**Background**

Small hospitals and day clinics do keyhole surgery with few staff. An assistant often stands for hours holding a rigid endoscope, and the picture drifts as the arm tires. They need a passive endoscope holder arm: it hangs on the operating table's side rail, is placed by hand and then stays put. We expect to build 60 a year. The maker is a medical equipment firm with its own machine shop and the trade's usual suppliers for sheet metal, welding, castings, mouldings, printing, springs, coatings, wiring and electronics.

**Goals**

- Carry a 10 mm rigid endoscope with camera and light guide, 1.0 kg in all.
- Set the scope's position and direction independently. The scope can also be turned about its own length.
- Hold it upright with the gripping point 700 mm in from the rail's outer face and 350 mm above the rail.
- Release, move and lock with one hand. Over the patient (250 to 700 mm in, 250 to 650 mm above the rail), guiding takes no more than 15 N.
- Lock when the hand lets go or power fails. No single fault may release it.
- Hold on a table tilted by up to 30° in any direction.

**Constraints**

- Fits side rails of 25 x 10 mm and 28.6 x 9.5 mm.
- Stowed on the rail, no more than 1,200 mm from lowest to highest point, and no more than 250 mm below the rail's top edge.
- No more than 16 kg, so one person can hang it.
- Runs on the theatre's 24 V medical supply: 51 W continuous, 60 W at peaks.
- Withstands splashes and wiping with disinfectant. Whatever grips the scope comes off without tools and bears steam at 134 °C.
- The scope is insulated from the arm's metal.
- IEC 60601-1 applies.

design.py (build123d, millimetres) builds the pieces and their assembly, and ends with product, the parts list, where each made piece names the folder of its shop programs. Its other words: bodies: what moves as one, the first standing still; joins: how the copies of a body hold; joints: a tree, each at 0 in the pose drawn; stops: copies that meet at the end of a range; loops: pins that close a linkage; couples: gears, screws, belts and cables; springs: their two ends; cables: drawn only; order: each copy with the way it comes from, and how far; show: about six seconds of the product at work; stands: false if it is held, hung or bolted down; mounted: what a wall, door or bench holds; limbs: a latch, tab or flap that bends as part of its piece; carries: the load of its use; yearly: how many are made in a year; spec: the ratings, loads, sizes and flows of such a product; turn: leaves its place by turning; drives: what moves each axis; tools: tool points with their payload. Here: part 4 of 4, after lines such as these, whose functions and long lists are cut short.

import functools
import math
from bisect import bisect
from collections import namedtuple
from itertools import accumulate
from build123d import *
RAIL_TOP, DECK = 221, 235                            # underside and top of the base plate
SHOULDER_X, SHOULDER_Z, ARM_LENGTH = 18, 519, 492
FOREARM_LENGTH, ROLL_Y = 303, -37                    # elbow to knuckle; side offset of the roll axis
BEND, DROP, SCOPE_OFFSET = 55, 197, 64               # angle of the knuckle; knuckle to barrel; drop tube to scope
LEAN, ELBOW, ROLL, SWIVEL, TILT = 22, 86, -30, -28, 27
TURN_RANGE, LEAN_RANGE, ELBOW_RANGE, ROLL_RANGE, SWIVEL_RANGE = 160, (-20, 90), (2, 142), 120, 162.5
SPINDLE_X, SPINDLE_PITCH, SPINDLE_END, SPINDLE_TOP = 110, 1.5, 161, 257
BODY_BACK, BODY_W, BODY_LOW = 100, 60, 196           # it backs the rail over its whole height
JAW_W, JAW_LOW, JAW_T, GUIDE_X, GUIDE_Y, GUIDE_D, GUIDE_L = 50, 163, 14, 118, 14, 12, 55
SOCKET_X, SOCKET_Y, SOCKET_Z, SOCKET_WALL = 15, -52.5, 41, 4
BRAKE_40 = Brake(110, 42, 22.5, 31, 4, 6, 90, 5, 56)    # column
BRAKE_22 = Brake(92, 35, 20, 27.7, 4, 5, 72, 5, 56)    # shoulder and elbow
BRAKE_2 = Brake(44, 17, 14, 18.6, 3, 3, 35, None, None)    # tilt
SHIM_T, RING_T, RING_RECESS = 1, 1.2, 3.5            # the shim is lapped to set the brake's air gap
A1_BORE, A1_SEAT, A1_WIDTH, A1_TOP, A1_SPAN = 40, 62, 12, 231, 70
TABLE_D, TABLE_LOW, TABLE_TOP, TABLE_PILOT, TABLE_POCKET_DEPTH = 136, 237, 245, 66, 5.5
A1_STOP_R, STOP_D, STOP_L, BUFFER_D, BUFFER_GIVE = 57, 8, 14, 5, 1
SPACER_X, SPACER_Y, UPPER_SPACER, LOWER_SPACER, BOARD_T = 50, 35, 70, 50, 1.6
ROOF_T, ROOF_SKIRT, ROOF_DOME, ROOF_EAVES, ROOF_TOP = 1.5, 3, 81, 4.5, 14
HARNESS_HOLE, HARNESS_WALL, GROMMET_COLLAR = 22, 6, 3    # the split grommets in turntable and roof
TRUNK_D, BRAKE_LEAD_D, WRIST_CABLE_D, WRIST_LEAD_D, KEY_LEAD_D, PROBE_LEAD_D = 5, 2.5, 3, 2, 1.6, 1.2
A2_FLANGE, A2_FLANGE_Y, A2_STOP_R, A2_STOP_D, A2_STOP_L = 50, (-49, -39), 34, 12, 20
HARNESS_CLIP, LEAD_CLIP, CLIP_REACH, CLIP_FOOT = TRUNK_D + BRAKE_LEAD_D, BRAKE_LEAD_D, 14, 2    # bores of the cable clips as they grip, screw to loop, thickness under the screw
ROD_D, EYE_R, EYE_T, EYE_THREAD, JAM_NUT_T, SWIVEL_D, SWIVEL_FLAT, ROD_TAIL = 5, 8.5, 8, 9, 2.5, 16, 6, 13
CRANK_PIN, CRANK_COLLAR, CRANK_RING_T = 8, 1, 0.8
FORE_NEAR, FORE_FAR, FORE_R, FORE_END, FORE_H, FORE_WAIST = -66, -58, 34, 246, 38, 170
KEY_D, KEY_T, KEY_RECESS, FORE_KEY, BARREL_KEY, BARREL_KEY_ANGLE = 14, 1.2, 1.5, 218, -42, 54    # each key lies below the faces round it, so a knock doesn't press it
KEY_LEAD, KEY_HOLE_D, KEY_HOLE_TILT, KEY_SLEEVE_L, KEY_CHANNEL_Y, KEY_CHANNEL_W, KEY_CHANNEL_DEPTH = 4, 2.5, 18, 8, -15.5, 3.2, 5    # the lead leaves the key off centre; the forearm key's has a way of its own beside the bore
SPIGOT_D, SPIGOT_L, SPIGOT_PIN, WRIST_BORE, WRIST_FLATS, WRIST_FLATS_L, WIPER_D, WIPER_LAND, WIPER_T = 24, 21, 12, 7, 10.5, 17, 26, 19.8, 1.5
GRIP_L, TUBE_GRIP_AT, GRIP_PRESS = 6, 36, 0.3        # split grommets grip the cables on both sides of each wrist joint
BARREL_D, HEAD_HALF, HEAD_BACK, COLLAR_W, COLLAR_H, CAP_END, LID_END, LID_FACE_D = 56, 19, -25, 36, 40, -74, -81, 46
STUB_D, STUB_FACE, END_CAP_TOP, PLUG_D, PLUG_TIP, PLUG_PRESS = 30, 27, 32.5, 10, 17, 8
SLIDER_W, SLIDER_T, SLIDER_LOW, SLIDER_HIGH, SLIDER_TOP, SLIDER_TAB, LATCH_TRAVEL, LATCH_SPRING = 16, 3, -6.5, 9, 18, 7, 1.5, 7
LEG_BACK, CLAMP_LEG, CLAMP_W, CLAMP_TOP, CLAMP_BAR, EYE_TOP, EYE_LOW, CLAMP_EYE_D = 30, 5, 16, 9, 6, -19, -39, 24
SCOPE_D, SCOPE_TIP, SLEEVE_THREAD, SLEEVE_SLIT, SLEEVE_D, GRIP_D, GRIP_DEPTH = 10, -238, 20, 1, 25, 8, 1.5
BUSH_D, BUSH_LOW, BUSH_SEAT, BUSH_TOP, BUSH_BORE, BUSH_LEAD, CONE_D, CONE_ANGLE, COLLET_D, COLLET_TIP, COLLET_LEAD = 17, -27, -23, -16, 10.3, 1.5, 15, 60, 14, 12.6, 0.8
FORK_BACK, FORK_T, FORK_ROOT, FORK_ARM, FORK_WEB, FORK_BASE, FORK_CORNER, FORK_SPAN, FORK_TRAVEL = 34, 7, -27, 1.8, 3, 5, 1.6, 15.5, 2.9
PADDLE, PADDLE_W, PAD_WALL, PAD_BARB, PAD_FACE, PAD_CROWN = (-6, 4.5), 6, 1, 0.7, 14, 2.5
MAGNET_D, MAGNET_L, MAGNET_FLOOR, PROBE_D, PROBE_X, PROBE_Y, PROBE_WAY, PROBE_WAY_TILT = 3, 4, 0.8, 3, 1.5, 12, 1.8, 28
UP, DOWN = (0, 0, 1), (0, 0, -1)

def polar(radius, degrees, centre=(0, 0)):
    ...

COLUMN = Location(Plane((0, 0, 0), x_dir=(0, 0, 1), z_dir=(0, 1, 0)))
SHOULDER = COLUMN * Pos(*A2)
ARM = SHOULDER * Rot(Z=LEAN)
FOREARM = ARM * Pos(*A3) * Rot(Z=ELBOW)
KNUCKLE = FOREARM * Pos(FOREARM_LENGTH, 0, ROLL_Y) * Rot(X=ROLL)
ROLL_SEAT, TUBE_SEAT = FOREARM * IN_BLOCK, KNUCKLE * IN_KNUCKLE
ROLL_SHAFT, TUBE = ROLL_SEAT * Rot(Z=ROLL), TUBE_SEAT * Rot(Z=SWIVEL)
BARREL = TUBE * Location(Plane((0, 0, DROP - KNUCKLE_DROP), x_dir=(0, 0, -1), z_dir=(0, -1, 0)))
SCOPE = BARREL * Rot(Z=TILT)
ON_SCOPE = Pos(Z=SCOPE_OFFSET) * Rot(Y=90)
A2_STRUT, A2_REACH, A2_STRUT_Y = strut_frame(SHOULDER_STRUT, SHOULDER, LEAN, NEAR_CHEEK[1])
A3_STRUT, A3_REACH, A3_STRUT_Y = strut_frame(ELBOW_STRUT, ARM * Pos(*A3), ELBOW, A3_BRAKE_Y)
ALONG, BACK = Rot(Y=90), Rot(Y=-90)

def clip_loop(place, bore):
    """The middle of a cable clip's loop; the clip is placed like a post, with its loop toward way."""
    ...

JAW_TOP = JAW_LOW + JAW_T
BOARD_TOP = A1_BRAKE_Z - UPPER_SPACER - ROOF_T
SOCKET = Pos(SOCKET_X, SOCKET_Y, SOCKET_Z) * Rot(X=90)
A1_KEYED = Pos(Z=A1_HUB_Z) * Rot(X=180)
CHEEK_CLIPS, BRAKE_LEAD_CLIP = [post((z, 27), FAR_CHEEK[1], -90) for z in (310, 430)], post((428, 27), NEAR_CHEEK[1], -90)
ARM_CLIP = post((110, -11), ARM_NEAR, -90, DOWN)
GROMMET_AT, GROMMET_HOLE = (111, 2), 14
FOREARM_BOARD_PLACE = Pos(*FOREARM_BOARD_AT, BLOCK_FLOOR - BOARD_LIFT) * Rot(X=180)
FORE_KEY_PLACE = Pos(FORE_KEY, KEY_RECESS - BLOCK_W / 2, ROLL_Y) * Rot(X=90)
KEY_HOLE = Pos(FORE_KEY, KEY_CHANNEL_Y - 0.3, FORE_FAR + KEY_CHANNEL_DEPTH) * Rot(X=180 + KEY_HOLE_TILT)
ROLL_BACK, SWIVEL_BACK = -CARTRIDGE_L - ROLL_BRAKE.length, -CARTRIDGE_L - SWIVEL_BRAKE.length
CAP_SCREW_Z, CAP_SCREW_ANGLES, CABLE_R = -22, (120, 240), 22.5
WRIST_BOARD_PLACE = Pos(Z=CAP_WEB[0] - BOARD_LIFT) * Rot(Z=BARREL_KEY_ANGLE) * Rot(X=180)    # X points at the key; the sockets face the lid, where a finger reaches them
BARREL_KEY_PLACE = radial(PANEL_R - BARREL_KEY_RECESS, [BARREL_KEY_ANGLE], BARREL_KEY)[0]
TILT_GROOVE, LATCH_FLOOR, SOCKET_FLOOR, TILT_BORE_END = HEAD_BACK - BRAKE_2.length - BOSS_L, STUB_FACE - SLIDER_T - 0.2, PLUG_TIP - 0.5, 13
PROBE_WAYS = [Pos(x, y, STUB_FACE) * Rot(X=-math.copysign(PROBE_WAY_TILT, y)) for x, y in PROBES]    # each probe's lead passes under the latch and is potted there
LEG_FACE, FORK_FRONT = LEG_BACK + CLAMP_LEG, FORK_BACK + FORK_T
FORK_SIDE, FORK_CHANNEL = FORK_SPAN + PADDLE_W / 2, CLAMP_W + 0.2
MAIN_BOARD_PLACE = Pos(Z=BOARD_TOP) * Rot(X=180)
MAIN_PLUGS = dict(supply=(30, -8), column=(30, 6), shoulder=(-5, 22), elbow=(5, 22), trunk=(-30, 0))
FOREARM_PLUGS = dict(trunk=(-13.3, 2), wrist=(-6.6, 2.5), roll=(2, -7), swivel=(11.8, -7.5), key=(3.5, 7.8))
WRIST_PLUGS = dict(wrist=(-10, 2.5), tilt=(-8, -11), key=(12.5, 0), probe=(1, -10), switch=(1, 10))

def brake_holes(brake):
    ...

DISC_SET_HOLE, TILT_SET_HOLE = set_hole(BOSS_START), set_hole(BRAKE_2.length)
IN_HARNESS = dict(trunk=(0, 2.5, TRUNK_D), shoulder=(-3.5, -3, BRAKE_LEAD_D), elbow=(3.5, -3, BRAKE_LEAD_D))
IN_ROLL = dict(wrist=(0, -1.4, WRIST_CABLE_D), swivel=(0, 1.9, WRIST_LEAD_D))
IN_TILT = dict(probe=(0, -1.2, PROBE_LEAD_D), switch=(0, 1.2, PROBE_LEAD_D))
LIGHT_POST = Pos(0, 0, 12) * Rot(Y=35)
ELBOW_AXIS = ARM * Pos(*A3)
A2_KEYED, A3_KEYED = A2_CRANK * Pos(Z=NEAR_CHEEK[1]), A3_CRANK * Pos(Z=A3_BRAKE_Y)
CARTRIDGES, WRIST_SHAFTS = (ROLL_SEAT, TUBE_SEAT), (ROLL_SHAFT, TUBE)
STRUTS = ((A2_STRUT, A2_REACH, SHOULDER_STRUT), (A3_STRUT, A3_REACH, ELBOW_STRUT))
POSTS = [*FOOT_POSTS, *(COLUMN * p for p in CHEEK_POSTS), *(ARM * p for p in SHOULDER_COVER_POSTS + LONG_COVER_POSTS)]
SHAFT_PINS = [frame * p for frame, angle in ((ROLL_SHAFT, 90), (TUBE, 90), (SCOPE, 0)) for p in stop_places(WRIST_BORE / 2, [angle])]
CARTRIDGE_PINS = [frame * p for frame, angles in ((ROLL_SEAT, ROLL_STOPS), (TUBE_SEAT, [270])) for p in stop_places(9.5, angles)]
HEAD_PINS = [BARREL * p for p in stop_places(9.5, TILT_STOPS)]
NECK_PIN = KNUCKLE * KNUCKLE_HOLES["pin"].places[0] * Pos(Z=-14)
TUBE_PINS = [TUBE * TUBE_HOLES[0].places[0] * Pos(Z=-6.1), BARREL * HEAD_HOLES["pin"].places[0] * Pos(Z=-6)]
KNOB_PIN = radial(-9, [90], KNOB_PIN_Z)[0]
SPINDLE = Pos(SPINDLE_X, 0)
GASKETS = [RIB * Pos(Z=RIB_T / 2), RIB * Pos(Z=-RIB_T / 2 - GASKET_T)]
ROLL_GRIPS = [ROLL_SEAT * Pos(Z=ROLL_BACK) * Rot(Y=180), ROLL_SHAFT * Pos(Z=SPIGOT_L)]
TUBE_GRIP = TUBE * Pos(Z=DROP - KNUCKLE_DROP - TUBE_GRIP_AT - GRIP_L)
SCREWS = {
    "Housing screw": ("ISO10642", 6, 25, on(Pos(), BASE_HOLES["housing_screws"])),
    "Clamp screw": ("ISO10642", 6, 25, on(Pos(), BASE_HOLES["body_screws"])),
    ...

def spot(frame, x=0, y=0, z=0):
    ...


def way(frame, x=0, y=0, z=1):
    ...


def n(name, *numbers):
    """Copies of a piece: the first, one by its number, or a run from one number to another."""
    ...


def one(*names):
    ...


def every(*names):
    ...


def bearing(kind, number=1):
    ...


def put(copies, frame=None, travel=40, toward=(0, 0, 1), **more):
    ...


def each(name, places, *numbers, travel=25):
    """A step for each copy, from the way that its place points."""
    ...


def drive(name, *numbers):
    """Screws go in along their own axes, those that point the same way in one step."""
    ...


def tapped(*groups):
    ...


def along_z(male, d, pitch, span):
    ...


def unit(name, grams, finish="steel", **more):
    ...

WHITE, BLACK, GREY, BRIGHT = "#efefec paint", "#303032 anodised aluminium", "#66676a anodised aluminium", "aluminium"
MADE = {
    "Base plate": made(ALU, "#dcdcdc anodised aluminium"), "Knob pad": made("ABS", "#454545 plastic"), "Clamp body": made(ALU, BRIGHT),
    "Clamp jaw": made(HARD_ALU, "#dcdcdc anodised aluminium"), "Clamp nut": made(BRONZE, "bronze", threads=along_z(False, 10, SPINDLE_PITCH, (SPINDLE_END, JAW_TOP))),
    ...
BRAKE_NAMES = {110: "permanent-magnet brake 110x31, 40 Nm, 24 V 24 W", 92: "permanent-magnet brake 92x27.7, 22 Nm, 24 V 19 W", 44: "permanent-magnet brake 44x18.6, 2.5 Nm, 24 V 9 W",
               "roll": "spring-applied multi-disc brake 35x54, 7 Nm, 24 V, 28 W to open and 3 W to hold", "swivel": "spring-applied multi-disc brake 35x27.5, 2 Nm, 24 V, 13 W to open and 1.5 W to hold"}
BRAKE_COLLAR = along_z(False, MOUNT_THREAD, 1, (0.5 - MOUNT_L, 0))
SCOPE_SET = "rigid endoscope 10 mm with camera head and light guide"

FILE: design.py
# Every machine screw and both brake collars go in with removable thread locker, and every pressed pin with retaining compound.
BOUGHT = {
    **{name: {"bought": f"{standard} M{d}x{length}", "finish": "blackened steel" if name in ("Cover screw", "Elbow brake screw", "Cartridge screw", "Knuckle screw", "Barrel cap screw", "Lid screw") else "stainless steel"}
       for name, (standard, d, length, _) in SCREWS.items()},
    **{f"Bearing {kind} {race}": {"bought": f"BEARING {kind}"} for kind in ("6801", "6803", "6804", "6805") for race in ("inner", "outer")},
    "Bearing 71908 inner": unit("sealed angular-contact ball bearing 71908-2RS, 40x62x12", 45), "Bearing 71908 outer": unit("sealed angular-contact ball bearing 71908-2RS, 40x62x12", 65),
    "Brake 110 body": unit(BRAKE_NAMES[110], 1360, threads=tapped(brake_holes(BRAKE_40)["body"])),
    "Brake 110 armature": unit(BRAKE_NAMES[110], 440, threads=tapped(brake_holes(BRAKE_40)["armature"])),
    "Brake 92 body": unit(BRAKE_NAMES[92], 850, threads=tapped(brake_holes(BRAKE_22)["body"])),
    "Brake 92 armature": unit(BRAKE_NAMES[92], 260, threads=tapped(brake_holes(BRAKE_22)["armature"])),
    "Brake 44 body": unit(BRAKE_NAMES[44], 150, threads=tapped(brake_holes(BRAKE_2)["body"])), "Brake 44 armature": unit(BRAKE_NAMES[44], 62, threads=tapped(TILT_SET_HOLE)),
    "Roll brake body": unit(BRAKE_NAMES["roll"], 290, threads=BRAKE_COLLAR), "Roll brake rotor": unit(BRAKE_NAMES["roll"], 50, threads=tapped(DISC_SET_HOLE)),
    "Disc brake body": unit(BRAKE_NAMES["swivel"], 150, threads=BRAKE_COLLAR), "Disc brake rotor": unit(BRAKE_NAMES["swivel"], 25, threads=tapped(DISC_SET_HOLE)),
    "Locknut": unit("bearing locknut KM8, M40x1.5, self-locking", 85, threads=along_z(False, A1_BORE, 1.5, (0, 9))),
    "Large key": unit("parallel key DIN 6885-3 8x5x25", 7),
    **{f"Retaining ring {d}": unit(f"retaining ring circlip DIN 471 {d}x{t}", g, "blackened steel", flexible=True) for d, t, g in ((8, CRANK_RING_T, 0.2), (12, 1, 0.5), (25, RING_T, 1.9))},
    "Knob": unit("star knob DIN 6336, 50 mm, steel bush with bore 10", 32, "#2a2a2a plastic", material="PA6-GF30"), "Knob washer": {"bought": "ISO7089 M10"},
    **{name: unit(f"hardened stainless dowel pin ISO 8734 {d}x{length}", round(0.006 * d * d * length, 1), "stainless steel")
       for name, d, length in (("Jaw guide", GUIDE_D, GUIDE_L), ("Stop pin", STOP_D, STOP_L), ("Shoulder stop pin", A2_STOP_D, A2_STOP_L), ("Shaft pin", 3, 8), ("Cartridge pin", 3, 8),
                               ("Head pin", 3, 18))},
    **{name: unit(f"nylon cable P-clip for M4, closing on {bore}", 1, "white plastic", material="PA6") for name, bore in (("Harness clip", HARNESS_CLIP), ("Lead clip", LEAD_CLIP))},
    "Supply socket": unit("push-pull panel socket size 1B, 2 poles, 24 V 5 A", 12, "chrome", threads=along_z(True, 12, 1, (0, -12))),
    "Socket nut": unit("panel nut M12x1", 1.1, "chrome", threads=along_z(False, 12, 1, (0, 2.5))),
    **{name: unit(f"hexagon spacer M4x{length}, male-female, aluminium", length / 9, BRIGHT, material="aluminium", threads=along_z(False, 4, 0.7, (0, 10)) + along_z(True, 4, 0.7, (length, length + stud)))
       for name, length, stud in (("Upper spacer", UPPER_SPACER, 7), ("Lower spacer", LOWER_SPACER, 8))},
    "Board spacer": unit("nylon spacer 5x2.7x3", 0.1, "white plastic", material="PA6"),
    "Lead sleeve": unit("silicone cable bush sleeve 2.5x1.6x8", 0.1, "black rubber", material="silicone"),
    "Buffer": unit("rubber buffer plug 5x5, NBR 90 Shore", 0.1, "black rubber", material="rubber NBR"),
    **{name: unit(f"split strain-relief cable grommet {size}", grams, "black rubber", material="rubber EPDM") for name, size, grams in (
        ("Grommet", "14, for a wall of 8 and a cable of 5", 1.5), ("Harness grommet", "22, sealing, for a wall of 6 and cables of 5, 2.5 and 2.5", 5), ("Roll grommet", "8, for cables of 3 and 2", 0.4),
        ("Tube grommet", "22, for a cable of 3", 2.7), ("Probe grommet", "7, for a wall of 1.6 and two cables of 1.2", 0.2))},
    **dict.fromkeys(("Rod washer", "Spindle washer"), unit("large washer ISO 7093 M5", 1.5)), "Rod nut": {"bought": "ISO7040 M5"}, "Jam nut": {"bought": "ISO4035 M5"},
    "Diamond pin": unit("hardened and ground stainless diamond dowel pin 4x12, press shank r6 and 5 long, head f6", 0.9, "stainless steel"),
    "Tapping screw": {"bought": "TAPPING 2.9x13"},
    **{name: {"bought": f"ISO2338 {size}"} for name, size in (("Knob pin", "3x18"), ("Bracket dowel", "4x12"), ("Cheek dowel", "4x12"), ("Neck pin", "4x14"), ("Tube pin", "4x6"))},
    "Release key": unit("sealed key switch 14 mm with two separate dome contacts, green LED and round 5-core lead of 1.6, 5 V 20 mA", 1, "white plastic", material="PET"),
    # A probe has 10 mT from its magnet at rest and 47 mT under a full pinch. The two want opposite poles, so no stray magnet works both, and a lost magnet reads as no finger.
    "Hall probe": unit("linear Hall probe 3x5.5, potted, falling under a north pole, 5 V 5 mA", 0.2, "black plastic", material="PBT-GF30"),
    "Hall switch": unit("Hall switch probe 3x5.5, potted, closing at 22 mT of a south pole and opening at 17, 5 V 5 mA", 0.2, "black plastic", material="PBT-GF30"),
    "Magnet": unit("samarium-cobalt rod magnet 3x4, for 300 C, north face marked", 0.2),
    "Endoscope": unit(SCOPE_SET, 170, "#e4e4e4 stainless steel", material="stainless steel", prop=True),
    "Camera head": unit(SCOPE_SET, 220, "#2e2e2e plastic", material="aluminium", prop=True),
    "Light guide": unit(SCOPE_SET, 30, "#d8d3bd plastic", material="silicone", prop=True)}

BODIES = {
    "base": one("Base plate"),
    "knob": one("Spindle", "Knob", "Knob pin", "Spindle washer", "Spindle screw"),
    "jaw": one("Clamp jaw", "Clamp nut"),
    "column": [*one("Column shaft", "Locknut", "Turntable", "Near cheek", "Far cheek", "Near rib", "Far rib",
                    "Front shell", "Rear shell", "Stop pin", "Shoulder stop pin", "Lead clip", "Brake 92 body", "Bearing 6805 outer", "Bearing 6804 outer"),
               *n("Bearing 71908 inner", 1, 2), *n("Cheek spacer", 1, 2), *n("Cover post", 1, 8), *n("Cover screw", 1, 8), *n("Harness clip", 1, 2), *n("Clip screw", 1, 2), "Clip screw-4",
               *one("Brake 110 armature", "Harness grommet", "Cheek dowel", "Diamond pin"), *n("Near gasket", 1, 2), *n("Far gasket", 1, 2),
               *(f"{name}-3" for name in ("Large hub", "Large shim", "Large key", "Retaining ring 25")), *n("Large hub screw", 7, 9),
               *every("Turntable screw", "Foot screw", "Cheek screw", "Rib screw", "Shoulder brake screw")],
    "upper arm": [*one("Shoulder shaft", "Brake 92 armature", "Large hub", "Large shim", "Large key", "Retaining ring 25", "Crank pin", "Retaining ring 8", "Upper arm", "Shoulder cover", "Long cover",
                       "Shoulder seal", "Elbow bracket", "Bearing 6805 inner", "Bearing 6804 inner", "Bearing 6803 outer"),
                  "Bearing 6805 outer-2", "Brake 92 body-2", "Stop pin-2", "Harness clip-3", "Clip screw-3", *n("Buffer", 1, 2), "Bracket dowel-1", "Diamond pin-2", *n("Cover post", 9, 15),
                  *n("Cover screw", 9, 15), *n("Large hub screw", 1, 3), *every("Shoulder screw", "Elbow brake screw", "Bracket screw")],
    "shoulder rod": [*one("Rod eye", "Jam nut", "Shoulder rod", "Rod washer", "Rod nut"), "Shoulder guide-2"],
    "shoulder swivel": one("Shoulder swivel", "Shoulder guide", "Shoulder spring"),
    "elbow rod": ["Rod hook-1", "Jam nut-2", "Elbow rod-1", "Rod washer-2", "Rod nut-2", "Elbow guide-2"],
    "elbow swivel": one("Elbow swivel", "Elbow guide", "Elbow spring", "Retaining ring 12"),
    "forearm": [*one("Elbow shaft", "Forearm plate", "Grommet", "Elbow cover", "Tapping screw", "Forearm block", "Forearm board", "Release key", "Cartridge", "Wiper", "Roll brake body",
                     "Roll grommet", "Lead sleeve", "Bearing 6803 inner", "Bearing 6801 outer"),
                *(f"{name}-2" for name in ("Brake 92 armature", "Large hub", "Large shim", "Large key", "Retaining ring 25", "Crank pin", "Retaining ring 8", "Bearing 6805 inner", "Bearing 6803 outer")),
                *n("Large hub screw", 4, 6), *n("Buffer", 3, 4), *n("Board screw", 1, 2), *n("Board spacer", 1, 2), *n("Cartridge pin", 1, 4),
                *every("Cartridge screw", "Elbow screw", "Block screw", "Short block screw", "Elbow cover screw")],
    "knuckle": [*one("Knuckle", "Neck pin", "Roll shaft", "Roll brake rotor", "Disc brake body", "Bearing 6801 inner", "Small shim", "Hub set screw"),
                *(f"{name}-2" for name in ("Roll grommet", "Bearing 6803 inner", "Retaining ring 12", "Cartridge", "Wiper", "Bearing 6801 outer")),
                "Bearing 6803 outer-3", *n("Shaft pin", 1, 2), *n("Cartridge pin", 5, 6), *every("Knuckle screw")],
    "barrel": [*one("Drop tube", "Barrel head", "Barrel cap", "Barrel lid", "Wrist board", "Brake 44 body", "Wrist shaft", "Disc brake rotor", "Tube ferrule", "Tube grommet", "Probe grommet"),
               *(f"{name}-2" for name in ("Bearing 6801 inner", "Release key", "Small shim", "Hub set screw")),
               "Bearing 6803 inner-3", "Retaining ring 12-3", "Wiper-3", "Bearing 6801 outer-3", "Bearing 6803 outer-4", *n("Tube pin", 1, 2), *n("Head pin", 1, 4),
               *n("Shaft pin", 3, 4), *n("Board screw", 3, 4), *n("Board spacer", 3, 4), *every("Tilt brake screw", "Barrel cap screw", "Lid screw")],
    "socket": [*one("Tilt shaft", "Brake 44 armature", "Hall probe", "Hall switch", "Latch spring", "End cap"), *n("Shaft pin", 5, 6), "Retaining ring 12-4", "Bearing 6801 inner-3", "Bearing 6803 inner-4",
               "Hub set screw-3", *every("End cap screw")],
    "latch": one("Latch slider"),
    "scope clamp": [*one("Scope clamp", "Clamp plug", "Clamp bush", "Finger fork", "Tension sleeve"), *n("Finger pad", 1, 2), *n("Magnet", 1, 2)],
    "scope": one("Endoscope", "Camera head", "Light guide")}

PRESSED = [
    (one("Knob pin"), "Spindle-1"), (n("Jaw guide", 1, 2), "Clamp body-1"), (one("Clamp nut"), "Clamp jaw-1"), (["Stop pin-1", *n("Cover post", 1, 4), "Cheek dowel-1", "Diamond pin-1"], "Turntable-1"),
    (["Shoulder stop pin-1", *n("Cover post", 5, 8)], "Near cheek-1"), (["Stop pin-2", *n("Cover post", 9, 15), "Bracket dowel-1", "Diamond pin-2"], "Upper arm-1"),
    (["Crank pin-1"], "Large hub-1"), (["Crank pin-2"], "Large hub-2"), (["Wiper-1", *n("Cartridge pin", 1, 4)], "Cartridge-1"), (["Wiper-2", *n("Cartridge pin", 5, 6)], "Cartridge-2"),
    (["Wiper-3", "Tube pin-2", *n("Head pin", 1, 4)], "Barrel head-1"), (["Neck pin-1", *n("Shaft pin", 1, 2)], "Roll shaft-1"), (["Tube pin-1", *n("Shaft pin", 3, 4)], "Wrist shaft-1"),
    (n("Shaft pin", 5, 6), "Tilt shaft-1"), (one("Clamp plug", "Clamp bush"), "Scope clamp-1"), (one("Column seal"), "Base plate-1"), (one("Shoulder seal"), "Upper arm-1"),
    (["Roll grommet-1"], "Roll brake body-1"), (["Roll grommet-2"], "Roll shaft-1"), (one("Tube grommet"), "Drop tube-1"),
    (n("Bearing 71908 outer", 1, 2), "Column housing-1"), (n("Bearing 71908 inner", 1, 2), "Column shaft-1"),
    (one("Bearing 6805 outer"), "Near cheek-1"), (one("Bearing 6804 outer"), "Far cheek-1"), (one("Bearing 6805 inner", "Bearing 6804 inner"), "Shoulder shaft-1"),
    (["Bearing 6805 outer-2"], "Upper arm-1"), (["Bearing 6803 outer-1"], "Elbow bracket-1"), (["Bearing 6805 inner-2", "Bearing 6803 inner-1"], "Elbow shaft-1"),
    *(([f"Bearing 6803 {race}-{k + 2}", f"Bearing 6801 {race}-{k + 1}"], host) for race, hosts in
      (("outer", ("Cartridge-1", "Cartridge-2", "Barrel head-1")), ("inner", ("Roll shaft-1", "Wrist shaft-1", "Tilt shaft-1"))) for k, host in enumerate(hosts))]
GLUED = [("Knob pad-1", "Base plate-1"), ("Release key-1", "Forearm block-1"), ("Lead sleeve-1", "Forearm block-1"), ("Release key-2", "Barrel cap-1"), ("Roll shaft-1", "Knuckle-1"),
         ("Wrist shaft-1", "Drop tube-1"), ("Drop tube-1", "Barrel head-1"), ("Tube ferrule-1", "Drop tube-1"), ("Hall probe-1", "End cap-1"), ("Hall switch-1", "End cap-1"),
         *zip(n("Buffer", 1, 4), 2 * one("Upper arm") + 2 * one("Forearm plate")), *((magnet, "Finger fork-1") for magnet in n("Magnet", 1, 2)),
         *((gasket, f"{side} rib-1") for side in ("Near", "Far") for gasket in n(f"{side} gasket", 1, 2)),
         # A removable retaining compound (7 MPa) on the key and the two lands takes the play out of each large hub; a puller in its threads draws it off cold with 4.5 kN.
         *zip(n("Large hub", 1, 3), one("Shoulder shaft", "Elbow shaft", "Column shaft"))]
SNAPPED = [("Finger fork-1", "Clamp plug-1"), *((pad, "Finger fork-1") for pad in n("Finger pad", 1, 2))]

JAW_TRAVEL = (0, BODY_LOW - JAW_TOP)


def hinge(name, on_body, moves, frame, limits=None, now=0, **more):
    return {"name": name, "type": "hinge", "on": on_body, "moves": moves, "at": spot(frame), "axis": way(frame), **({"range": [v - now for v in limits]} if limits else {}), **more}


def slide(name, on_body, moves, frame, limits=None, **more):
    return {**hinge(name, on_body, moves, frame, limits, **more), "type": "slide"}


JOINTS = [
    hinge("turn", "base", "column", Pos(Z=DECK), (-TURN_RANGE, TURN_RANGE), holds_by=one("Brake 110 body", "Brake 110 armature")),
    hinge("shoulder", "column", "upper arm", SHOULDER, LEAN_RANGE, LEAN, holds_by=one("Brake 92 body", "Brake 92 armature")),
    hinge("elbow", "upper arm", "forearm", ELBOW_AXIS * Pos(Z=ROLL_Y), ELBOW_RANGE, ELBOW, holds_by=["Brake 92 body-2", "Brake 92 armature-2"]),
    hinge("roll", "forearm", "knuckle", ROLL_SEAT, (-ROLL_RANGE, ROLL_RANGE), ROLL, holds_by=one("Roll brake body", "Roll brake rotor")),
    hinge("swivel", "knuckle", "barrel", TUBE_SEAT, (-SWIVEL_RANGE, SWIVEL_RANGE), SWIVEL, holds_by=one("Disc brake body", "Disc brake rotor")),
    hinge("tilt", "barrel", "socket", BARREL, (-ROLL_RANGE, ROLL_RANGE), TILT, holds_by=one("Brake 44 body", "Brake 44 armature")),
    hinge("shoulder crank", "upper arm", "shoulder rod", A2_STRUT), slide("shoulder stroke", "shoulder rod", "shoulder swivel", A2_STRUT * Pos(A2_REACH, 0) * ALONG),
    hinge("elbow crank", "forearm", "elbow rod", A3_STRUT), slide("elbow stroke", "elbow rod", "elbow swivel", A3_STRUT * Pos(A3_REACH, 0) * ALONG),
    hinge("knob", "base", "knob", SPINDLE * Pos(Z=DECK) * Rot(X=180), [v * 360 / SPINDLE_PITCH for v in JAW_TRAVEL]),
    slide("jaw", "base", "jaw", Pos(GUIDE_X, 0, JAW_TOP), JAW_TRAVEL),
    slide("latch", "socket", "latch", SCOPE * Pos(Z=STUB_FACE - 1.6) * ALONG, (-LATCH_TRAVEL, 0)),
    slide("plug", "socket", "scope clamp", SCOPE * Pos(Z=LEG_BACK), (0, END_CAP_TOP - PLUG_TIP + 2), comes_out=True, after={"latch": -LATCH_TRAVEL}),
    {**slide("scope", "scope clamp", "scope", SCOPE * ON_SCOPE * Pos(Z=EYE_LOW), comes_out=True, holds_by=one("Tension sleeve", "Endoscope")),
     "type": "turn-slide", "range": {"slide": [0, BUSH_TOP - SCOPE_TIP + 5], "turn": [-180, 180]}}]
STOP_PAIRS = {"turn": [one("Stop pin", "Base plate")] * 2, "shoulder": [["Shoulder stop pin-1", f"Buffer-{k}"] for k in (2, 1)], "elbow": [["Stop pin-2", f"Buffer-{k}"] for k in (4, 3)],
              "roll": [["Shaft pin-1", f"Cartridge pin-{k}"] for k in (1, 3)], "swivel": [["Shaft pin-3", "Cartridge pin-5"]] * 2, "tilt": [["Shaft pin-5", f"Head pin-{k}"] for k in (1, 3)],
              "jaw": [one("Clamp nut", "Spindle washer"), one("Clamp jaw", "Clamp body")], "latch": [one("Latch slider", "Tilt shaft"), one("Latch slider", "Clamp plug")]}
# Thumb and finger each bend an arm of the fork with about 2 N until its pad meets the clamp's leg.
LIMB_ROOT = FORK_ROOT + FORK_CORNER
LIMBS = [{"name": f"finger {k}", "of": "Finger fork-1", "box": [[LIMB_ROOT, low, FORK_BACK - 1], [PADDLE[1] + 1, high, FORK_FRONT + 1]],
          "at": spot(SCOPE, LIMB_ROOT, side * (FORK_SIDE - FORK_ARM / 2), FORK_BACK), "axis": way(SCOPE, 0, 0, -side), "range": [0, round(math.degrees(FORK_TRAVEL / (PROBE_X - LIMB_ROOT)), 1)],
          "with": [f"Finger pad-{k}", f"Magnet-{k}"]}
         for k, side in ((1, 1), (2, -1)) for low, high in [sorted((side * (FORK_SIDE - PADDLE_W - 0.6), side * (FORK_SIDE + 1)))]]


def strut_steps(frame, number, link):
    """Guides, spring and nut go onto a rod whose eye lies against the swivel, where the spring is all but slack. On the bench the eye is then drawn out and a slotted
    spacer is put behind it; moving the joint frees the spacer once the eye is on its pin. For service the same spacer takes the spring's force off the pin."""
    tail = frame * ALONG
    return [put([f"{link} guide-1"], tail, 190), put([f"{link} spring-1"], tail, 190), put([f"{link} guide-2"], tail, 70), put(n("Rod washer", number), tail, 20), put(n("Rod nut", number), tail, 20)]


def hub_steps(k, frame, travel):
    """The crank pin is pressed into its hub on the bench."""
    return [{"group": f"hub {k}", "steps": [put(n("Large hub", k)), put(n("Crank pin", k), frame, 15)]}, put([f"@hub {k}"], frame, travel), *drive("Large hub screw", 3 * k - 2, 3 * k)]


def cartridge_steps(k, name, brake):
    shaft, seat, rear = WRIST_SHAFTS[k - 1], CARTRIDGES[k - 1], dict(toward=DOWN, travel=90)
    return [put(one(name)), put(n("Wiper", k), shaft, **rear), put(bearing("6803", k + 1), shaft, **rear), *each("Shaft pin", SHAFT_PINS, 2 * k - 1, 2 * k),
            put(n("Cartridge", k), seat, **rear), put(bearing("6801", k), seat, **rear), put(n("Small shim", k), seat, **rear), put(n("Retaining ring 12", k + 1), seat, 25, DOWN),
            put(one(f"{brake} body", f"{brake} rotor"), seat, **rear), *drive("Hub set screw", k), *each("Cartridge pin", CARTRIDGE_PINS, *((1, 4) if k == 1 else (5, 6)))]


WORLD, LEFT, RIGHT, FAR, NEAR = Pos(), (-1, 0, 0), (1, 0, 0), (0, 1, 0), (0, -1, 0)
ORDER = [
    put(one("Base plate")), put(one("Spindle"), WORLD, 60, DOWN), put(one("Thrust washer"), WORLD, 60, DOWN),
    {"group": "clamp body", "steps": [put(one("Clamp body")), put(n("Jaw guide", 1, 2), WORLD, 30, DOWN)]}, put(["@clamp body"], WORLD, 70, DOWN), *drive("Clamp screw"),
    put(one("Knob pad"), WORLD), put(one("Knob washer"), WORLD), put(one("Knob"), WORLD), put(one("Knob pin"), KNOB_PIN, 25),
    {"group": "jaw", "steps": [put(one("Clamp jaw")), put(one("Clamp nut"), WORLD, 20, DOWN)]}, put(["@jaw"], WORLD, 30, DOWN), put(one("Spindle washer"), WORLD, 10, DOWN), *drive("Spindle screw"),
    put(one("Column housing"), WORLD, 30, DOWN), *drive("Housing screw"), put(bearing("71908", 1), WORLD, 25), put(bearing("71908", 2), WORLD, 35, DOWN), put(one("Column seal"), WORLD, 10),
    {"group": "shoulder", "steps": [
        put(one("Near cheek")), put(one("Near rib"), COLUMN, 20, DOWN), *drive("Rib screw", 1, 2), *each("Cover post", POSTS, 5, 8),
        put(one("Shoulder stop pin"), COLUMN, 25, DOWN), put(one("Lead clip"), COLUMN, 15), *drive("Clip screw", 4), put(bearing("6805"), COLUMN, 20), put(one("Shoulder shaft"), COLUMN, 100, DOWN),
        put(one("Large shim"), COLUMN, 80), put(one("Large key"), A2_KEYED, 8, RIGHT), put(one("Brake 92 body", "Brake 92 armature"), COLUMN, 80), *drive("Shoulder brake screw"),
        *hub_steps(1, COLUMN, 80), put(one("Retaining ring 25"), COLUMN, 45),
        {"group": "strut", "steps": [put(one("Shoulder rod")), put(one("Jam nut"), A2_STRUT, 15, LEFT), put(one("Rod eye"), A2_STRUT, 15, LEFT),
                                     put(one("Shoulder swivel"), A2_STRUT, 190, RIGHT), *strut_steps(A2_STRUT, 1, "Shoulder")]},
        put(["@strut"], COLUMN, 90), put(one("Retaining ring 8"), COLUMN, 6), put(n("Cheek spacer", 1, 2), COLUMN, 80), *drive("Cheek screw", 1, 2),
        {"group": "far side", "steps": [put(one("Far cheek")), put(bearing("6804", 1), COLUMN, 20, DOWN), put(one("Far rib"), COLUMN, 100), *drive("Rib screw", 3, 4)]},
        put(["@far side"], COLUMN, 100), *drive("Cheek screw", 3, 4), put(n("Harness clip", 1, 2), COLUMN, 15), *drive("Clip screw", 1, 2)]},
    {"group": "column", "steps": [
        put(one("Turntable")), put(one("Column shaft"), WORLD, 20, DOWN), *drive("Turntable screw"), put(one("Stop pin"), WORLD, 25), *each("Cover post", POSTS, 1, 4),
        put(one("Cheek dowel", "Diamond pin"), WORLD, 15), put(one("Harness grommet"), WORLD, 15), put(["@shoulder"], WORLD, 40), *drive("Foot screw"),
        *(put([f"{side} gasket-{k}"], place, 100, toward) for side in ("Near", "Far") for k, place, toward in zip((1, 2), GASKETS, (UP, DOWN))),
        put(one("Front shell"), WORLD, 100, RIGHT), put(one("Rear shell"), WORLD, 100, LEFT), *drive("Cover screw", 1, 8)]},
    put(["@column"], WORLD, 190), put(one("Locknut"), WORLD, 60, DOWN), put(["Large shim-3"], WORLD, 45, DOWN), put(["Large key-3"], A1_KEYED, 8, RIGHT),
    {"group": "column brake", "steps": [put(one("Brake plate")), put(one("Brake 110 body", "Brake 110 armature"), WORLD, 20, DOWN), *drive("Column brake screw")]},
    put(["@column brake"], WORLD, 65, DOWN), *drive("Brake plate screw"), put(["Large hub-3"], WORLD, 40, DOWN), *drive("Large hub screw", 7, 9), put(["Retaining ring 25-3"], WORLD, 8, DOWN),
    {"group": "roof", "steps": [put(one("Board roof")), put(["Harness grommet-2"], WORLD, 15)]},
    put(n("Upper spacer", 1, 4), WORLD, 50, DOWN), put(["@roof"], WORLD, 30, DOWN), put(one("Main board"), WORLD, 20, DOWN), put(n("Lower spacer", 1, 4), WORLD, 20, DOWN),
    {"group": "upper arm", "steps": [
        put(one("Upper arm")), *each("Cover post", POSTS, 9, 15), put(["Bracket dowel-1", "Diamond pin-2"], ARM, 15), put(["Stop pin-2"], ARM, 25, DOWN), put(n("Buffer", 1, 2), ARM, 10),
        put(one("Shoulder seal"), ARM, 10), put(["Harness clip-3"], ARM, 15, DOWN), *drive("Clip screw", 3), put(bearing("6805", 2), ARM, 20), put(["Brake 92 body-2", "Brake 92 armature-2"], ARM, 25), *drive("Elbow brake screw"),
        {"group": "forearm root", "steps": [put(one("Forearm plate")), put(n("Buffer", 3, 4), ARM, 10), put(one("Elbow shaft"), ARM, 80, DOWN), *drive("Elbow screw")]},
        put(["@forearm root"], ARM, 80, DOWN), put(["Large shim-2"], ARM, 55), put(["Large key-2"], ARM, 55),
        *hub_steps(2, ARM, 55), put(["Retaining ring 25-2"], ARM, 25),
        {"group": "bracket", "steps": [
            put(one("Elbow bracket")), put(bearing("6803", 1), ARM, 45, DOWN), put(one("Elbow swivel"), ARM, 25), put(one("Retaining ring 12"), ARM, 8, DOWN),
            put(one("Elbow rod"), A3_STRUT, 180, RIGHT), put(["Jam nut-2"], A3_STRUT, 15, LEFT), put(one("Rod hook"), A3_STRUT, 50, LEFT), *strut_steps(A3_STRUT, 2, "Elbow")]},
        put(["@bracket"], ARM, 50), *drive("Bracket screw"), put(["Retaining ring 8-2"], ARM, 6)]},
    put(["@upper arm"], ARM, 100, DOWN), *drive("Shoulder screw"),
    {"group": "barrel", "steps": [
        put(one("Barrel head")), put(bearing("6801", 3), BARREL, 15, DOWN), put(one("Brake 44 body", "Brake 44 armature"), BARREL, 20, DOWN), *drive("Tilt brake screw"),
        {"group": "socket", "steps": [
            put(one("Tilt shaft")), put(["Wiper-3"], SCOPE, 80, DOWN), put(bearing("6803", 4), SCOPE, 75, DOWN), *each("Shaft pin", SHAFT_PINS, 5, 6),
            {"group": "end cap", "steps": [put(one("End cap")), put(one("Hall probe", "Hall switch"), SCOPE, 10, DOWN)]},
            put(one("Latch slider"), SCOPE, 10), put(one("Latch spring"), SCOPE, 10), put(["@end cap"], SCOPE, 10), *drive("End cap screw")]},
        put(["@socket"], SCOPE, 80), put(["Retaining ring 12-4"], SCOPE, 6, DOWN), *drive("Hub set screw", 3), *each("Head pin", HEAD_PINS),
        {"group": "cap", "steps": [put(one("Barrel cap")), put(["Release key-2"], BARREL * BARREL_KEY_PLACE, 10)]},
        put(["@cap"], BARREL, 40, DOWN), *drive("Barrel cap screw")]},
    {"group": "wrist", "steps": [
        put(one("Knuckle")), {"group": "roll cartridge", "steps": [*cartridge_steps(1, "Roll shaft", "Roll brake"), *each("Roll grommet", ROLL_GRIPS, travel=10)]},
        put(["@roll cartridge"], ROLL_SEAT, 30, DOWN), put(one("Neck pin"), NECK_PIN, 20),
        {"group": "swivel cartridge", "steps": cartridge_steps(2, "Wrist shaft", "Disc brake")}, put(["@swivel cartridge"], TUBE_SEAT, 60), *drive("Knuckle screw"),
        put(one("Drop tube"), TUBE, 30), *each("Tube pin", TUBE_PINS, 1), put(one("Tube ferrule"), TUBE, 30), put(one("Tube grommet"), TUBE, 20), put(["@barrel"], TUBE, 25), *each("Tube pin", TUBE_PINS, 2),
        put(n("Board spacer", 3, 4), BARREL, 30, DOWN), put(one("Wrist board"), BARREL, 30, DOWN), *drive("Board screw", 3, 4), put(one("Probe grommet"), BARREL, 30, DOWN),
        put(one("Barrel lid"), BARREL, 15, DOWN), *drive("Lid screw")]},
    {"group": "forearm", "steps": [
        put(one("Forearm block")), put(n("Board spacer", 1, 2), ARM, 35, DOWN), put(one("Forearm board"), ARM, 35, DOWN), *drive("Board screw", 1, 2),
        put(one("Release key"), FOREARM * FORE_KEY_PLACE, 10), put(one("Lead sleeve"), FOREARM * KEY_HOLE, 16), put(["@wrist"], ROLL_SEAT, 90), *drive("Cartridge screw")]},
    put(["@forearm"], ARM, 30), *drive("Block screw"), *drive("Short block screw"),
    put(one("Grommet"), ARM, 12, DOWN), put(one("Elbow cover"), ARM, 20, DOWN), *drive("Elbow cover screw"), put(one("Tapping screw"), ARM, 25),
    put(one("Long cover"), ARM, 65), put(one("Shoulder cover"), ARM, 30, DOWN), *drive("Cover screw", 9, 15),
    {"group": "tub", "steps": [put(one("Tub")), put(one("Supply socket"), SOCKET, 25), put(one("Socket nut"), SOCKET, 20, DOWN)]},
    put(["@tub"], WORLD, 230, DOWN), *drive("Tub screw"),

    {"group": "scope clamp", "steps": [
        put(one("Scope clamp")), put(one("Clamp plug"), SCOPE, 12, DOWN), put(one("Clamp bush"), SCOPE, 30, LEFT),
        {"group": "finger control", "steps": [put(one("Finger fork")), put(n("Magnet", 1, 2), SCOPE, 10), put(n("Finger pad", 1, 2), SCOPE, 15, RIGHT)]},
        put(["@finger control"], path=[[round(travel * v, 3) for v in way(SCOPE, *toward)] for toward, travel in ((UP, 8.5), (RIGHT, 45))]), put(one("Tension sleeve"), SCOPE, 25, LEFT)]},
    put(["@scope clamp"], SCOPE, 25, aside={"Latch slider-1": [round(-LATCH_TRAVEL * v, 3) for v in way(SCOPE, *RIGHT)]}),
    put(one("Endoscope"), SCOPE, 235, RIGHT), put(one("Light guide"), SCOPE * ON_SCOPE * LIGHT_POST, 10), put(one("Camera head"), SCOPE, 15, RIGHT)]


def run(body, frame, *points):
    """Points of a cable: (x, y, z) and the way it runs there."""
    return [[body, spot(frame, *point), way(frame, *toward)] for point, toward in points]


def cable(d, *runs, finish="black rubber"):
    return {"d": d, "finish": finish, "through": [point for part in runs for point in part]}


def lead(body, frame, plug, toward=UP):
    """The end of a cable in a plug of the board at frame."""
    return run(body, frame, ((*plug, BOARD_T), toward))


def to_the_turntable(name):
    """From its plug in a drip loop under the main board, and up through the roof's grommet, the column shaft and the turntable's grommet."""
    plug, (x, y, _) = (MAIN_BOARD_PLACE * Pos(*MAIN_PLUGS[name])).position, IN_HARNESS[name]
    half, top = math.dist((plug.X, plug.Y), (x, y)) / 2, BOARD_TOP - 14
    return [*lead("base", MAIN_BOARD_PLACE, MAIN_PLUGS[name]),
            *run("base", WORLD, ((plug.X, plug.Y, top), DOWN), (((plug.X + x) / 2, (plug.Y + y) / 2, top - half), (x - plug.X, y - plug.Y, 0)), ((x, y, top), UP),
                 ((x, y, BOARD_TOP + ROOF_TOP + GROMMET_COLLAR), UP)),
            *run("column", WORLD, ((x, y, TABLE_LOW), UP), ((x, y, TABLE_TOP + 2), UP))]


def up_the_column(name, x, side):
    """On outside the far cheek, through the shoulder shaft and the upper arm to the long cover; side: where it lies in the clips."""
    return [*to_the_turntable(name),
            *run("column", WORLD, ((0.6 * x, 19, 262.5), (0.15, 1, 0)), ((x - 0.5, 35, 261), FAR), ((x, 51, 277), UP)),
            *run("column", COLUMN, *((clip_loop(clip, HARNESS_CLIP) + (0, side, 0), RIGHT) for clip in CHEEK_CLIPS)),
            *run("column", WORLD, ((SHOULDER_X + side, 52, 504), UP), ((SHOULDER_X + side, 37, SHOULDER_Z), NEAR)),
            *run("upper arm", ARM, ((0, side, -52), DOWN), ((15, side - 4, -67), (1, -0.3, 0)), (clip_loop(ARM_CLIP, HARNESS_CLIP) + (0, side, 0), RIGHT), ((140, side - 28, -62), RIGHT),
                 ((165, side - 29, -52), (1, 0, 1)), ((205, side - 28, -40), RIGHT), ((300, side - 14, -40), (1, 0.2, 0)), ((342, side - 4, -40), (1, 0.3, 0)), ((376, side + 8, -39), (1, 0.3, 0)))]


def to_the_roll(plug, y, ahead=9):
    """From the forearm board into the channel of the block."""
    x, across, _ = (FOREARM_BOARD_PLACE * Pos(*plug)).position
    return [*lead("forearm", FOREARM * FOREARM_BOARD_PLACE, plug), *run("forearm", FOREARM, ((x, across, -35), DOWN), ((x + ahead, (across + y) / 2, -44), (1, (y - across) / 15, 0)))]


def through_the_roll(name):
    """Between the grommets in the roll's brake and shaft."""
    x, y, _ = IN_ROLL[name]
    return [*run("forearm", ROLL_GRIPS[0], ((x, y, 2), DOWN), ((x, y, -GRIP_L), DOWN)), *run("knuckle", ROLL_GRIPS[1], ((x, y, -GRIP_L), UP), ((x, y, 2), UP))]


def probe_lead(name, mouth):
    """From the wrist board in a loop to its grommet, and through the tilt shaft to a probe."""
    plug, (x, y, _) = WRIST_PLUGS[name], IN_TILT[name]
    return [*lead("barrel", WRIST_BOARD, plug),
            *run("barrel", WRIST_BOARD, ((*plug, 8), UP), (((plug[0] + x) / 2, (plug[1] + y) / 2, 12.5), (x - plug[0], y - plug[1], 0)), ((x, y, 8), DOWN), ((x, y, -1), DOWN)),
            *run("socket", SCOPE, ((0.5, math.copysign(1.2, mouth.position.Y), 2), UP)), *run("socket", SCOPE * mouth, ((0, 0, -19), UP), ((0, 0, 0), UP))]


WRIST_BOARD = BARREL * WRIST_BOARD_PLACE
CAP_ROOM = WRIST_BOARD * Rot(Z=BARREL_KEY_ANGLE)      # behind the board, with X up the tube
# Rails: 24 V, 2.3 A from the external medical supply through the socket, fuse and polarity guard; from it the arm's coil rail and the wrist's, each through a
# high-side switch on the main board; 5 V, 40 mA from its regulator. The arm has no motor, encoder, fan or stop button: without power every brake is closed.
# Each brake has a low-side switch on the main board. On the arm's rail: column 24 W, shoulder and elbow 19 W each, on leads of their own. On the wrist's rail: roll 28 W
# and swivel 13 W by the trunk and the forearm board; tilt 9 W by the trunk, the wrist cable and the wrist board.
# A control frees only the joints between the table and the hand that works it: the forearm's key column, shoulder and elbow; the barrel's key these with roll and
# swivel; the finger control all six. The brakes open at the full 24 V in four steps (roll and swivel; column and shoulder; elbow; tilt). In the three large ones the
# current is ramped, over 0.3 s under a key and with the pinch under the finger control, so that what the springs leave comes to the hand gradually.
# Once its armature has lifted, each is held by pulses: a permanent-magnet brake at 80% of its current, a multi-disc brake at a third. That is 51 W, and 54 W for 0.1 s.
# A release takes two channels, by the same cables. One contact of the forearm's key feeds the arm's enable core, which works the arm's rail alone; one contact of the
# barrel's key and the Hall switch feed the enable core, which works both rails. Each key's other contact, on a core of its own, and the linear Hall probe go to the
# controller, which alone works the low-side switches.
# Every cable that twists is a torsion-rated one, and is gripped by a grommet or clip on both sides of its joint; beyond the grips it lies slack, and ends in a plug.
# The trunk is a finished harness: its small plug goes edgewise through the shafts, and its loop under the elbow cover lets the block be plugged in before it is
# screwed on. The supply lead has a loop that lets the tub come down. Through the wrist's bores and the keys' holes the crimped wires go first, and their plugs are fitted after.
CABLES = [
    cable(3.5, run("base", SOCKET, ((0, 0, -19), DOWN)),
          run("base", WORLD, ((27, -21, SOCKET_Z - 2), (1, 0, -0.3)), ((62, -19, 26), RIGHT), ((80, 0, 24), FAR), ((62, 18, 24), LEFT), ((43, 13, 26), (-1, -0.4, 0)), ((30, 8, 40), UP)),
          lead("base", MAIN_BOARD_PLACE, MAIN_PLUGS["supply"], DOWN)),
    cable(BRAKE_LEAD_D, lead("base", MAIN_BOARD_PLACE, MAIN_PLUGS["column"]),
          run("base", WORLD, ((30, -6, 47), DOWN), ((48, -6, 36), RIGHT), ((66, -4, 52), UP), ((66, 0, 106), UP), ((BRAKE_40.d / 2, 0, 117), LEFT))),
    cable(BRAKE_LEAD_D, to_the_turntable("shoulder"), run("column", WORLD, ((13, -24, 290), UP)), run("column", COLUMN, (clip_loop(BRAKE_LEAD_CLIP, LEAD_CLIP), RIGHT)),
          run("column", WORLD, ((13, -24, 452), UP), ((SHOULDER_X, -22, SHOULDER_Z - BRAKE_22.d / 2), UP))),
    cable(BRAKE_LEAD_D, up_the_column("elbow", 12, TRUNK_D / 2), run("upper arm", ELBOW_AXIS, ((-76, 20.5, -40), (1, 0.15, 0)), ((*polar(BRAKE_22.d / 2, 152), -39), (1, -0.3, 0)))),
    cable(TRUNK_D, up_the_column("trunk", 7.5, -BRAKE_LEAD_D / 2),
          run("upper arm", ELBOW_AXIS, ((-80, 16.5, -21), (1, 0.1, 0.75)), ((-48, 17, 2), (1, -0.2, 0.5)), ((-14, 4, 9), (1, -0.3, 0)), ((0, 0, -6), DOWN)),
          run("forearm", FOREARM, ((-2, 0, -60), DOWN), ((13, 0, -75), RIGHT), ((48, -15, -74.5), RIGHT), ((63, 0, -73), FAR), ((48, 15, -71), LEFT), ((33, 0, -69), NEAR), ((48, -15, -69), RIGHT),
              ((74, -10, -71), (1, 0.4, -0.15)), ((96, 1, -75), (1, 0.1, 0)), ((*GROMMET_AT, -60), UP), ((*GROMMET_AT, -56), UP)), lead("forearm", FOREARM * FOREARM_BOARD_PLACE, FOREARM_PLUGS["trunk"], DOWN)),
    cable(WRIST_LEAD_D, to_the_roll(FOREARM_PLUGS["roll"], 4), run("forearm", FOREARM, ((FORE_END + ROLL_BACK, 3.5, -49), RIGHT))),
    cable(WRIST_LEAD_D, to_the_roll(FOREARM_PLUGS["swivel"], -1, 5), through_the_roll("swivel"), run("knuckle", TUBE_SEAT, ((5, 10, SWIVEL_BACK), (0.2, -0.4, 1)))),
    cable(WRIST_CABLE_D, to_the_roll(FOREARM_PLUGS["wrist"], -1), through_the_roll("wrist"), run("knuckle", KNUCKLE, ((-8, -1, 0), RIGHT)), run("knuckle", TUBE_SEAT, ((0, -1, SWIVEL_BACK), UP)),
          run("barrel", TUBE, ((0, 0, SPIGOT_L), UP)), run("barrel", TUBE_GRIP, ((0, 0, 0), UP)), run("barrel", BARREL, ((32, 0, 0), LEFT), ((CABLE_R, 0, -10), DOWN), ((23.7, 0, HEAD_BACK), DOWN)),
          run("barrel", CAP_ROOM, ((23.7, 0, 0.5), UP), ((20.9, 1, 7.2), (-1, 0.35, 1)), ((6.5, 6, 17), (-1, 0.35, 0))),
          run("barrel", WRIST_BOARD, ((*WRIST_PLUGS["wrist"], 8), DOWN)), lead("barrel", WRIST_BOARD, WRIST_PLUGS["wrist"], DOWN)),
    cable(KEY_LEAD_D, lead("forearm", FOREARM * FOREARM_BOARD_PLACE, FOREARM_PLUGS["key"]),
          run("forearm", FOREARM, ((136, -6, -46), (0.3, -0.3, -1)), ((146, KEY_CHANNEL_Y, FORE_FAR + 1.5), RIGHT), ((FORE_KEY - 6, KEY_CHANNEL_Y + 0.6, FORE_FAR + 1), RIGHT)),
          run("forearm", FOREARM * KEY_HOLE, ((0, 0, -1.5), DOWN), ((0, 0, -12), DOWN))),
    cable(WRIST_LEAD_D, lead("barrel", WRIST_BOARD, WRIST_PLUGS["tilt"]), run("barrel", WRIST_BOARD, ((*WRIST_PLUGS["tilt"], 3.5), UP)),
          run("barrel", CAP_ROOM, ((-18, 0, 8.8), LEFT), ((-23.6, 0, 2.5), DOWN)), run("barrel", BARREL, ((-23.6, 0, -39), UP), ((-BRAKE_2.d / 2, 0, -31), (0.4, 0, 1)))),
    cable(KEY_LEAD_D, lead("barrel", WRIST_BOARD, WRIST_PLUGS["key"]), run("barrel", WRIST_BOARD, ((*WRIST_PLUGS["key"], 3.5), UP), ((18, 0, 9), RIGHT), ((23.6, 0, 3.5), DOWN), ((23.6, 0, -5), DOWN)),
          run("barrel", BARREL * BARREL_KEY_PLACE, ((KEY_LEAD, 0, 0), (-1, 0, 1.2)))),
    cable(PROBE_LEAD_D, probe_lead("probe", PROBE_WAYS[0])), cable(PROBE_LEAD_D, probe_lead("switch", PROBE_WAYS[1])),
    # The camera's own lead.
    cable(3.5, run("scope", SCOPE * ON_SCOPE, ((0, 0, 185), UP), ((6, 0, 215), (0.35, 0, 1)), ((17, 0, 230), RIGHT), ((26, 0, 216), DOWN)))]

product = {
    "name": "Endoscope holder",
    "yearly": 60,
    "pieces": {**{name: {"folder": name.lower().replace(" ", "_"), **piece} for name, piece in MADE.items()}, **BOUGHT},
    "bodies": BODIES,
    "joins": [*([copy, host, "press"] for copies, host in PRESSED for copy in copies), *([*pair, "glue"] for pair in GLUED), *([*pair, "snap"] for pair in SNAPPED)],
    "joints": JOINTS,
    "limbs": LIMBS,
    "stops": [{"joint": joint["name"], "at": end, "between": pair} for joint in JOINTS if joint["name"] in STOP_PAIRS for end, pair in zip(joint["range"], STOP_PAIRS[joint["name"]])],
    "loops": [{"between": [body, link], "at": spot(frame, reach), "axis": way(frame)} for (frame, reach, _), body, link in zip(STRUTS, ("shoulder swivel", "elbow swivel"), ("column", "upper arm"))],
    "couples": [{"follows": "jaw", "drive": "knob", "ratio": SPINDLE_PITCH / 360, "between": one("Clamp nut", "Spindle")}],
    "springs": [*({"copy": f"{link.capitalize()} spring-1", "from": [f"{link} swivel", spot(frame, reach + SWIVEL_FLAT + strut.flange)], "to": [f"{link} rod", spot(frame, strut.seat)]}
                  for (frame, reach, strut), link in zip(STRUTS, ("shoulder", "elbow"))),
                {"copy": "Latch spring-1", "from": ["socket", spot(SCOPE, SLIDER_LOW - LATCH_SPRING, 0, LATCH_FLOOR + 1.6)], "to": ["latch", spot(SCOPE, SLIDER_LOW, 0, LATCH_FLOOR + 1.6)]}],
    "cables": CABLES,
    "order": ORDER,
    "drives": [],    # every axis is moved by hand and locked by its brake
    "tools": [{"on": "Scope clamp-1", "at": spot(SCOPE, EYE_TOP, 0, SCOPE_OFFSET), "payload_kg": 1}],
    "carries": [{"on": ["Scope clamp-1"], "newtons": 10}],
    "show": [{"move": {"turn": 45, "shoulder": -12, "elbow": -20, "roll": -ROLL, "swivel": -SWIVEL, "tilt": -TILT}, "seconds": 1.4},
             {"move": {"turn": -20, "shoulder": 30, "elbow": -12, "roll": -ROLL, "swivel": 90 - SWIVEL, "tilt": -25}, "seconds": 1.6},
             {"move": {"turn": -30, "shoulder": 44, "elbow": -48, "roll": 45, "swivel": 60, "tilt": -70}, "seconds": 1.4},
             {"move": {"turn": 0, "shoulder": 0, "elbow": 0, "roll": 0, "swivel": 0, "tilt": 0}, "seconds": 1.6}],
    "stands": False,
    "mounted": ["Base plate-1"],
    "spec": {"grams": 13800, "volts": 24, "watts": 51}}
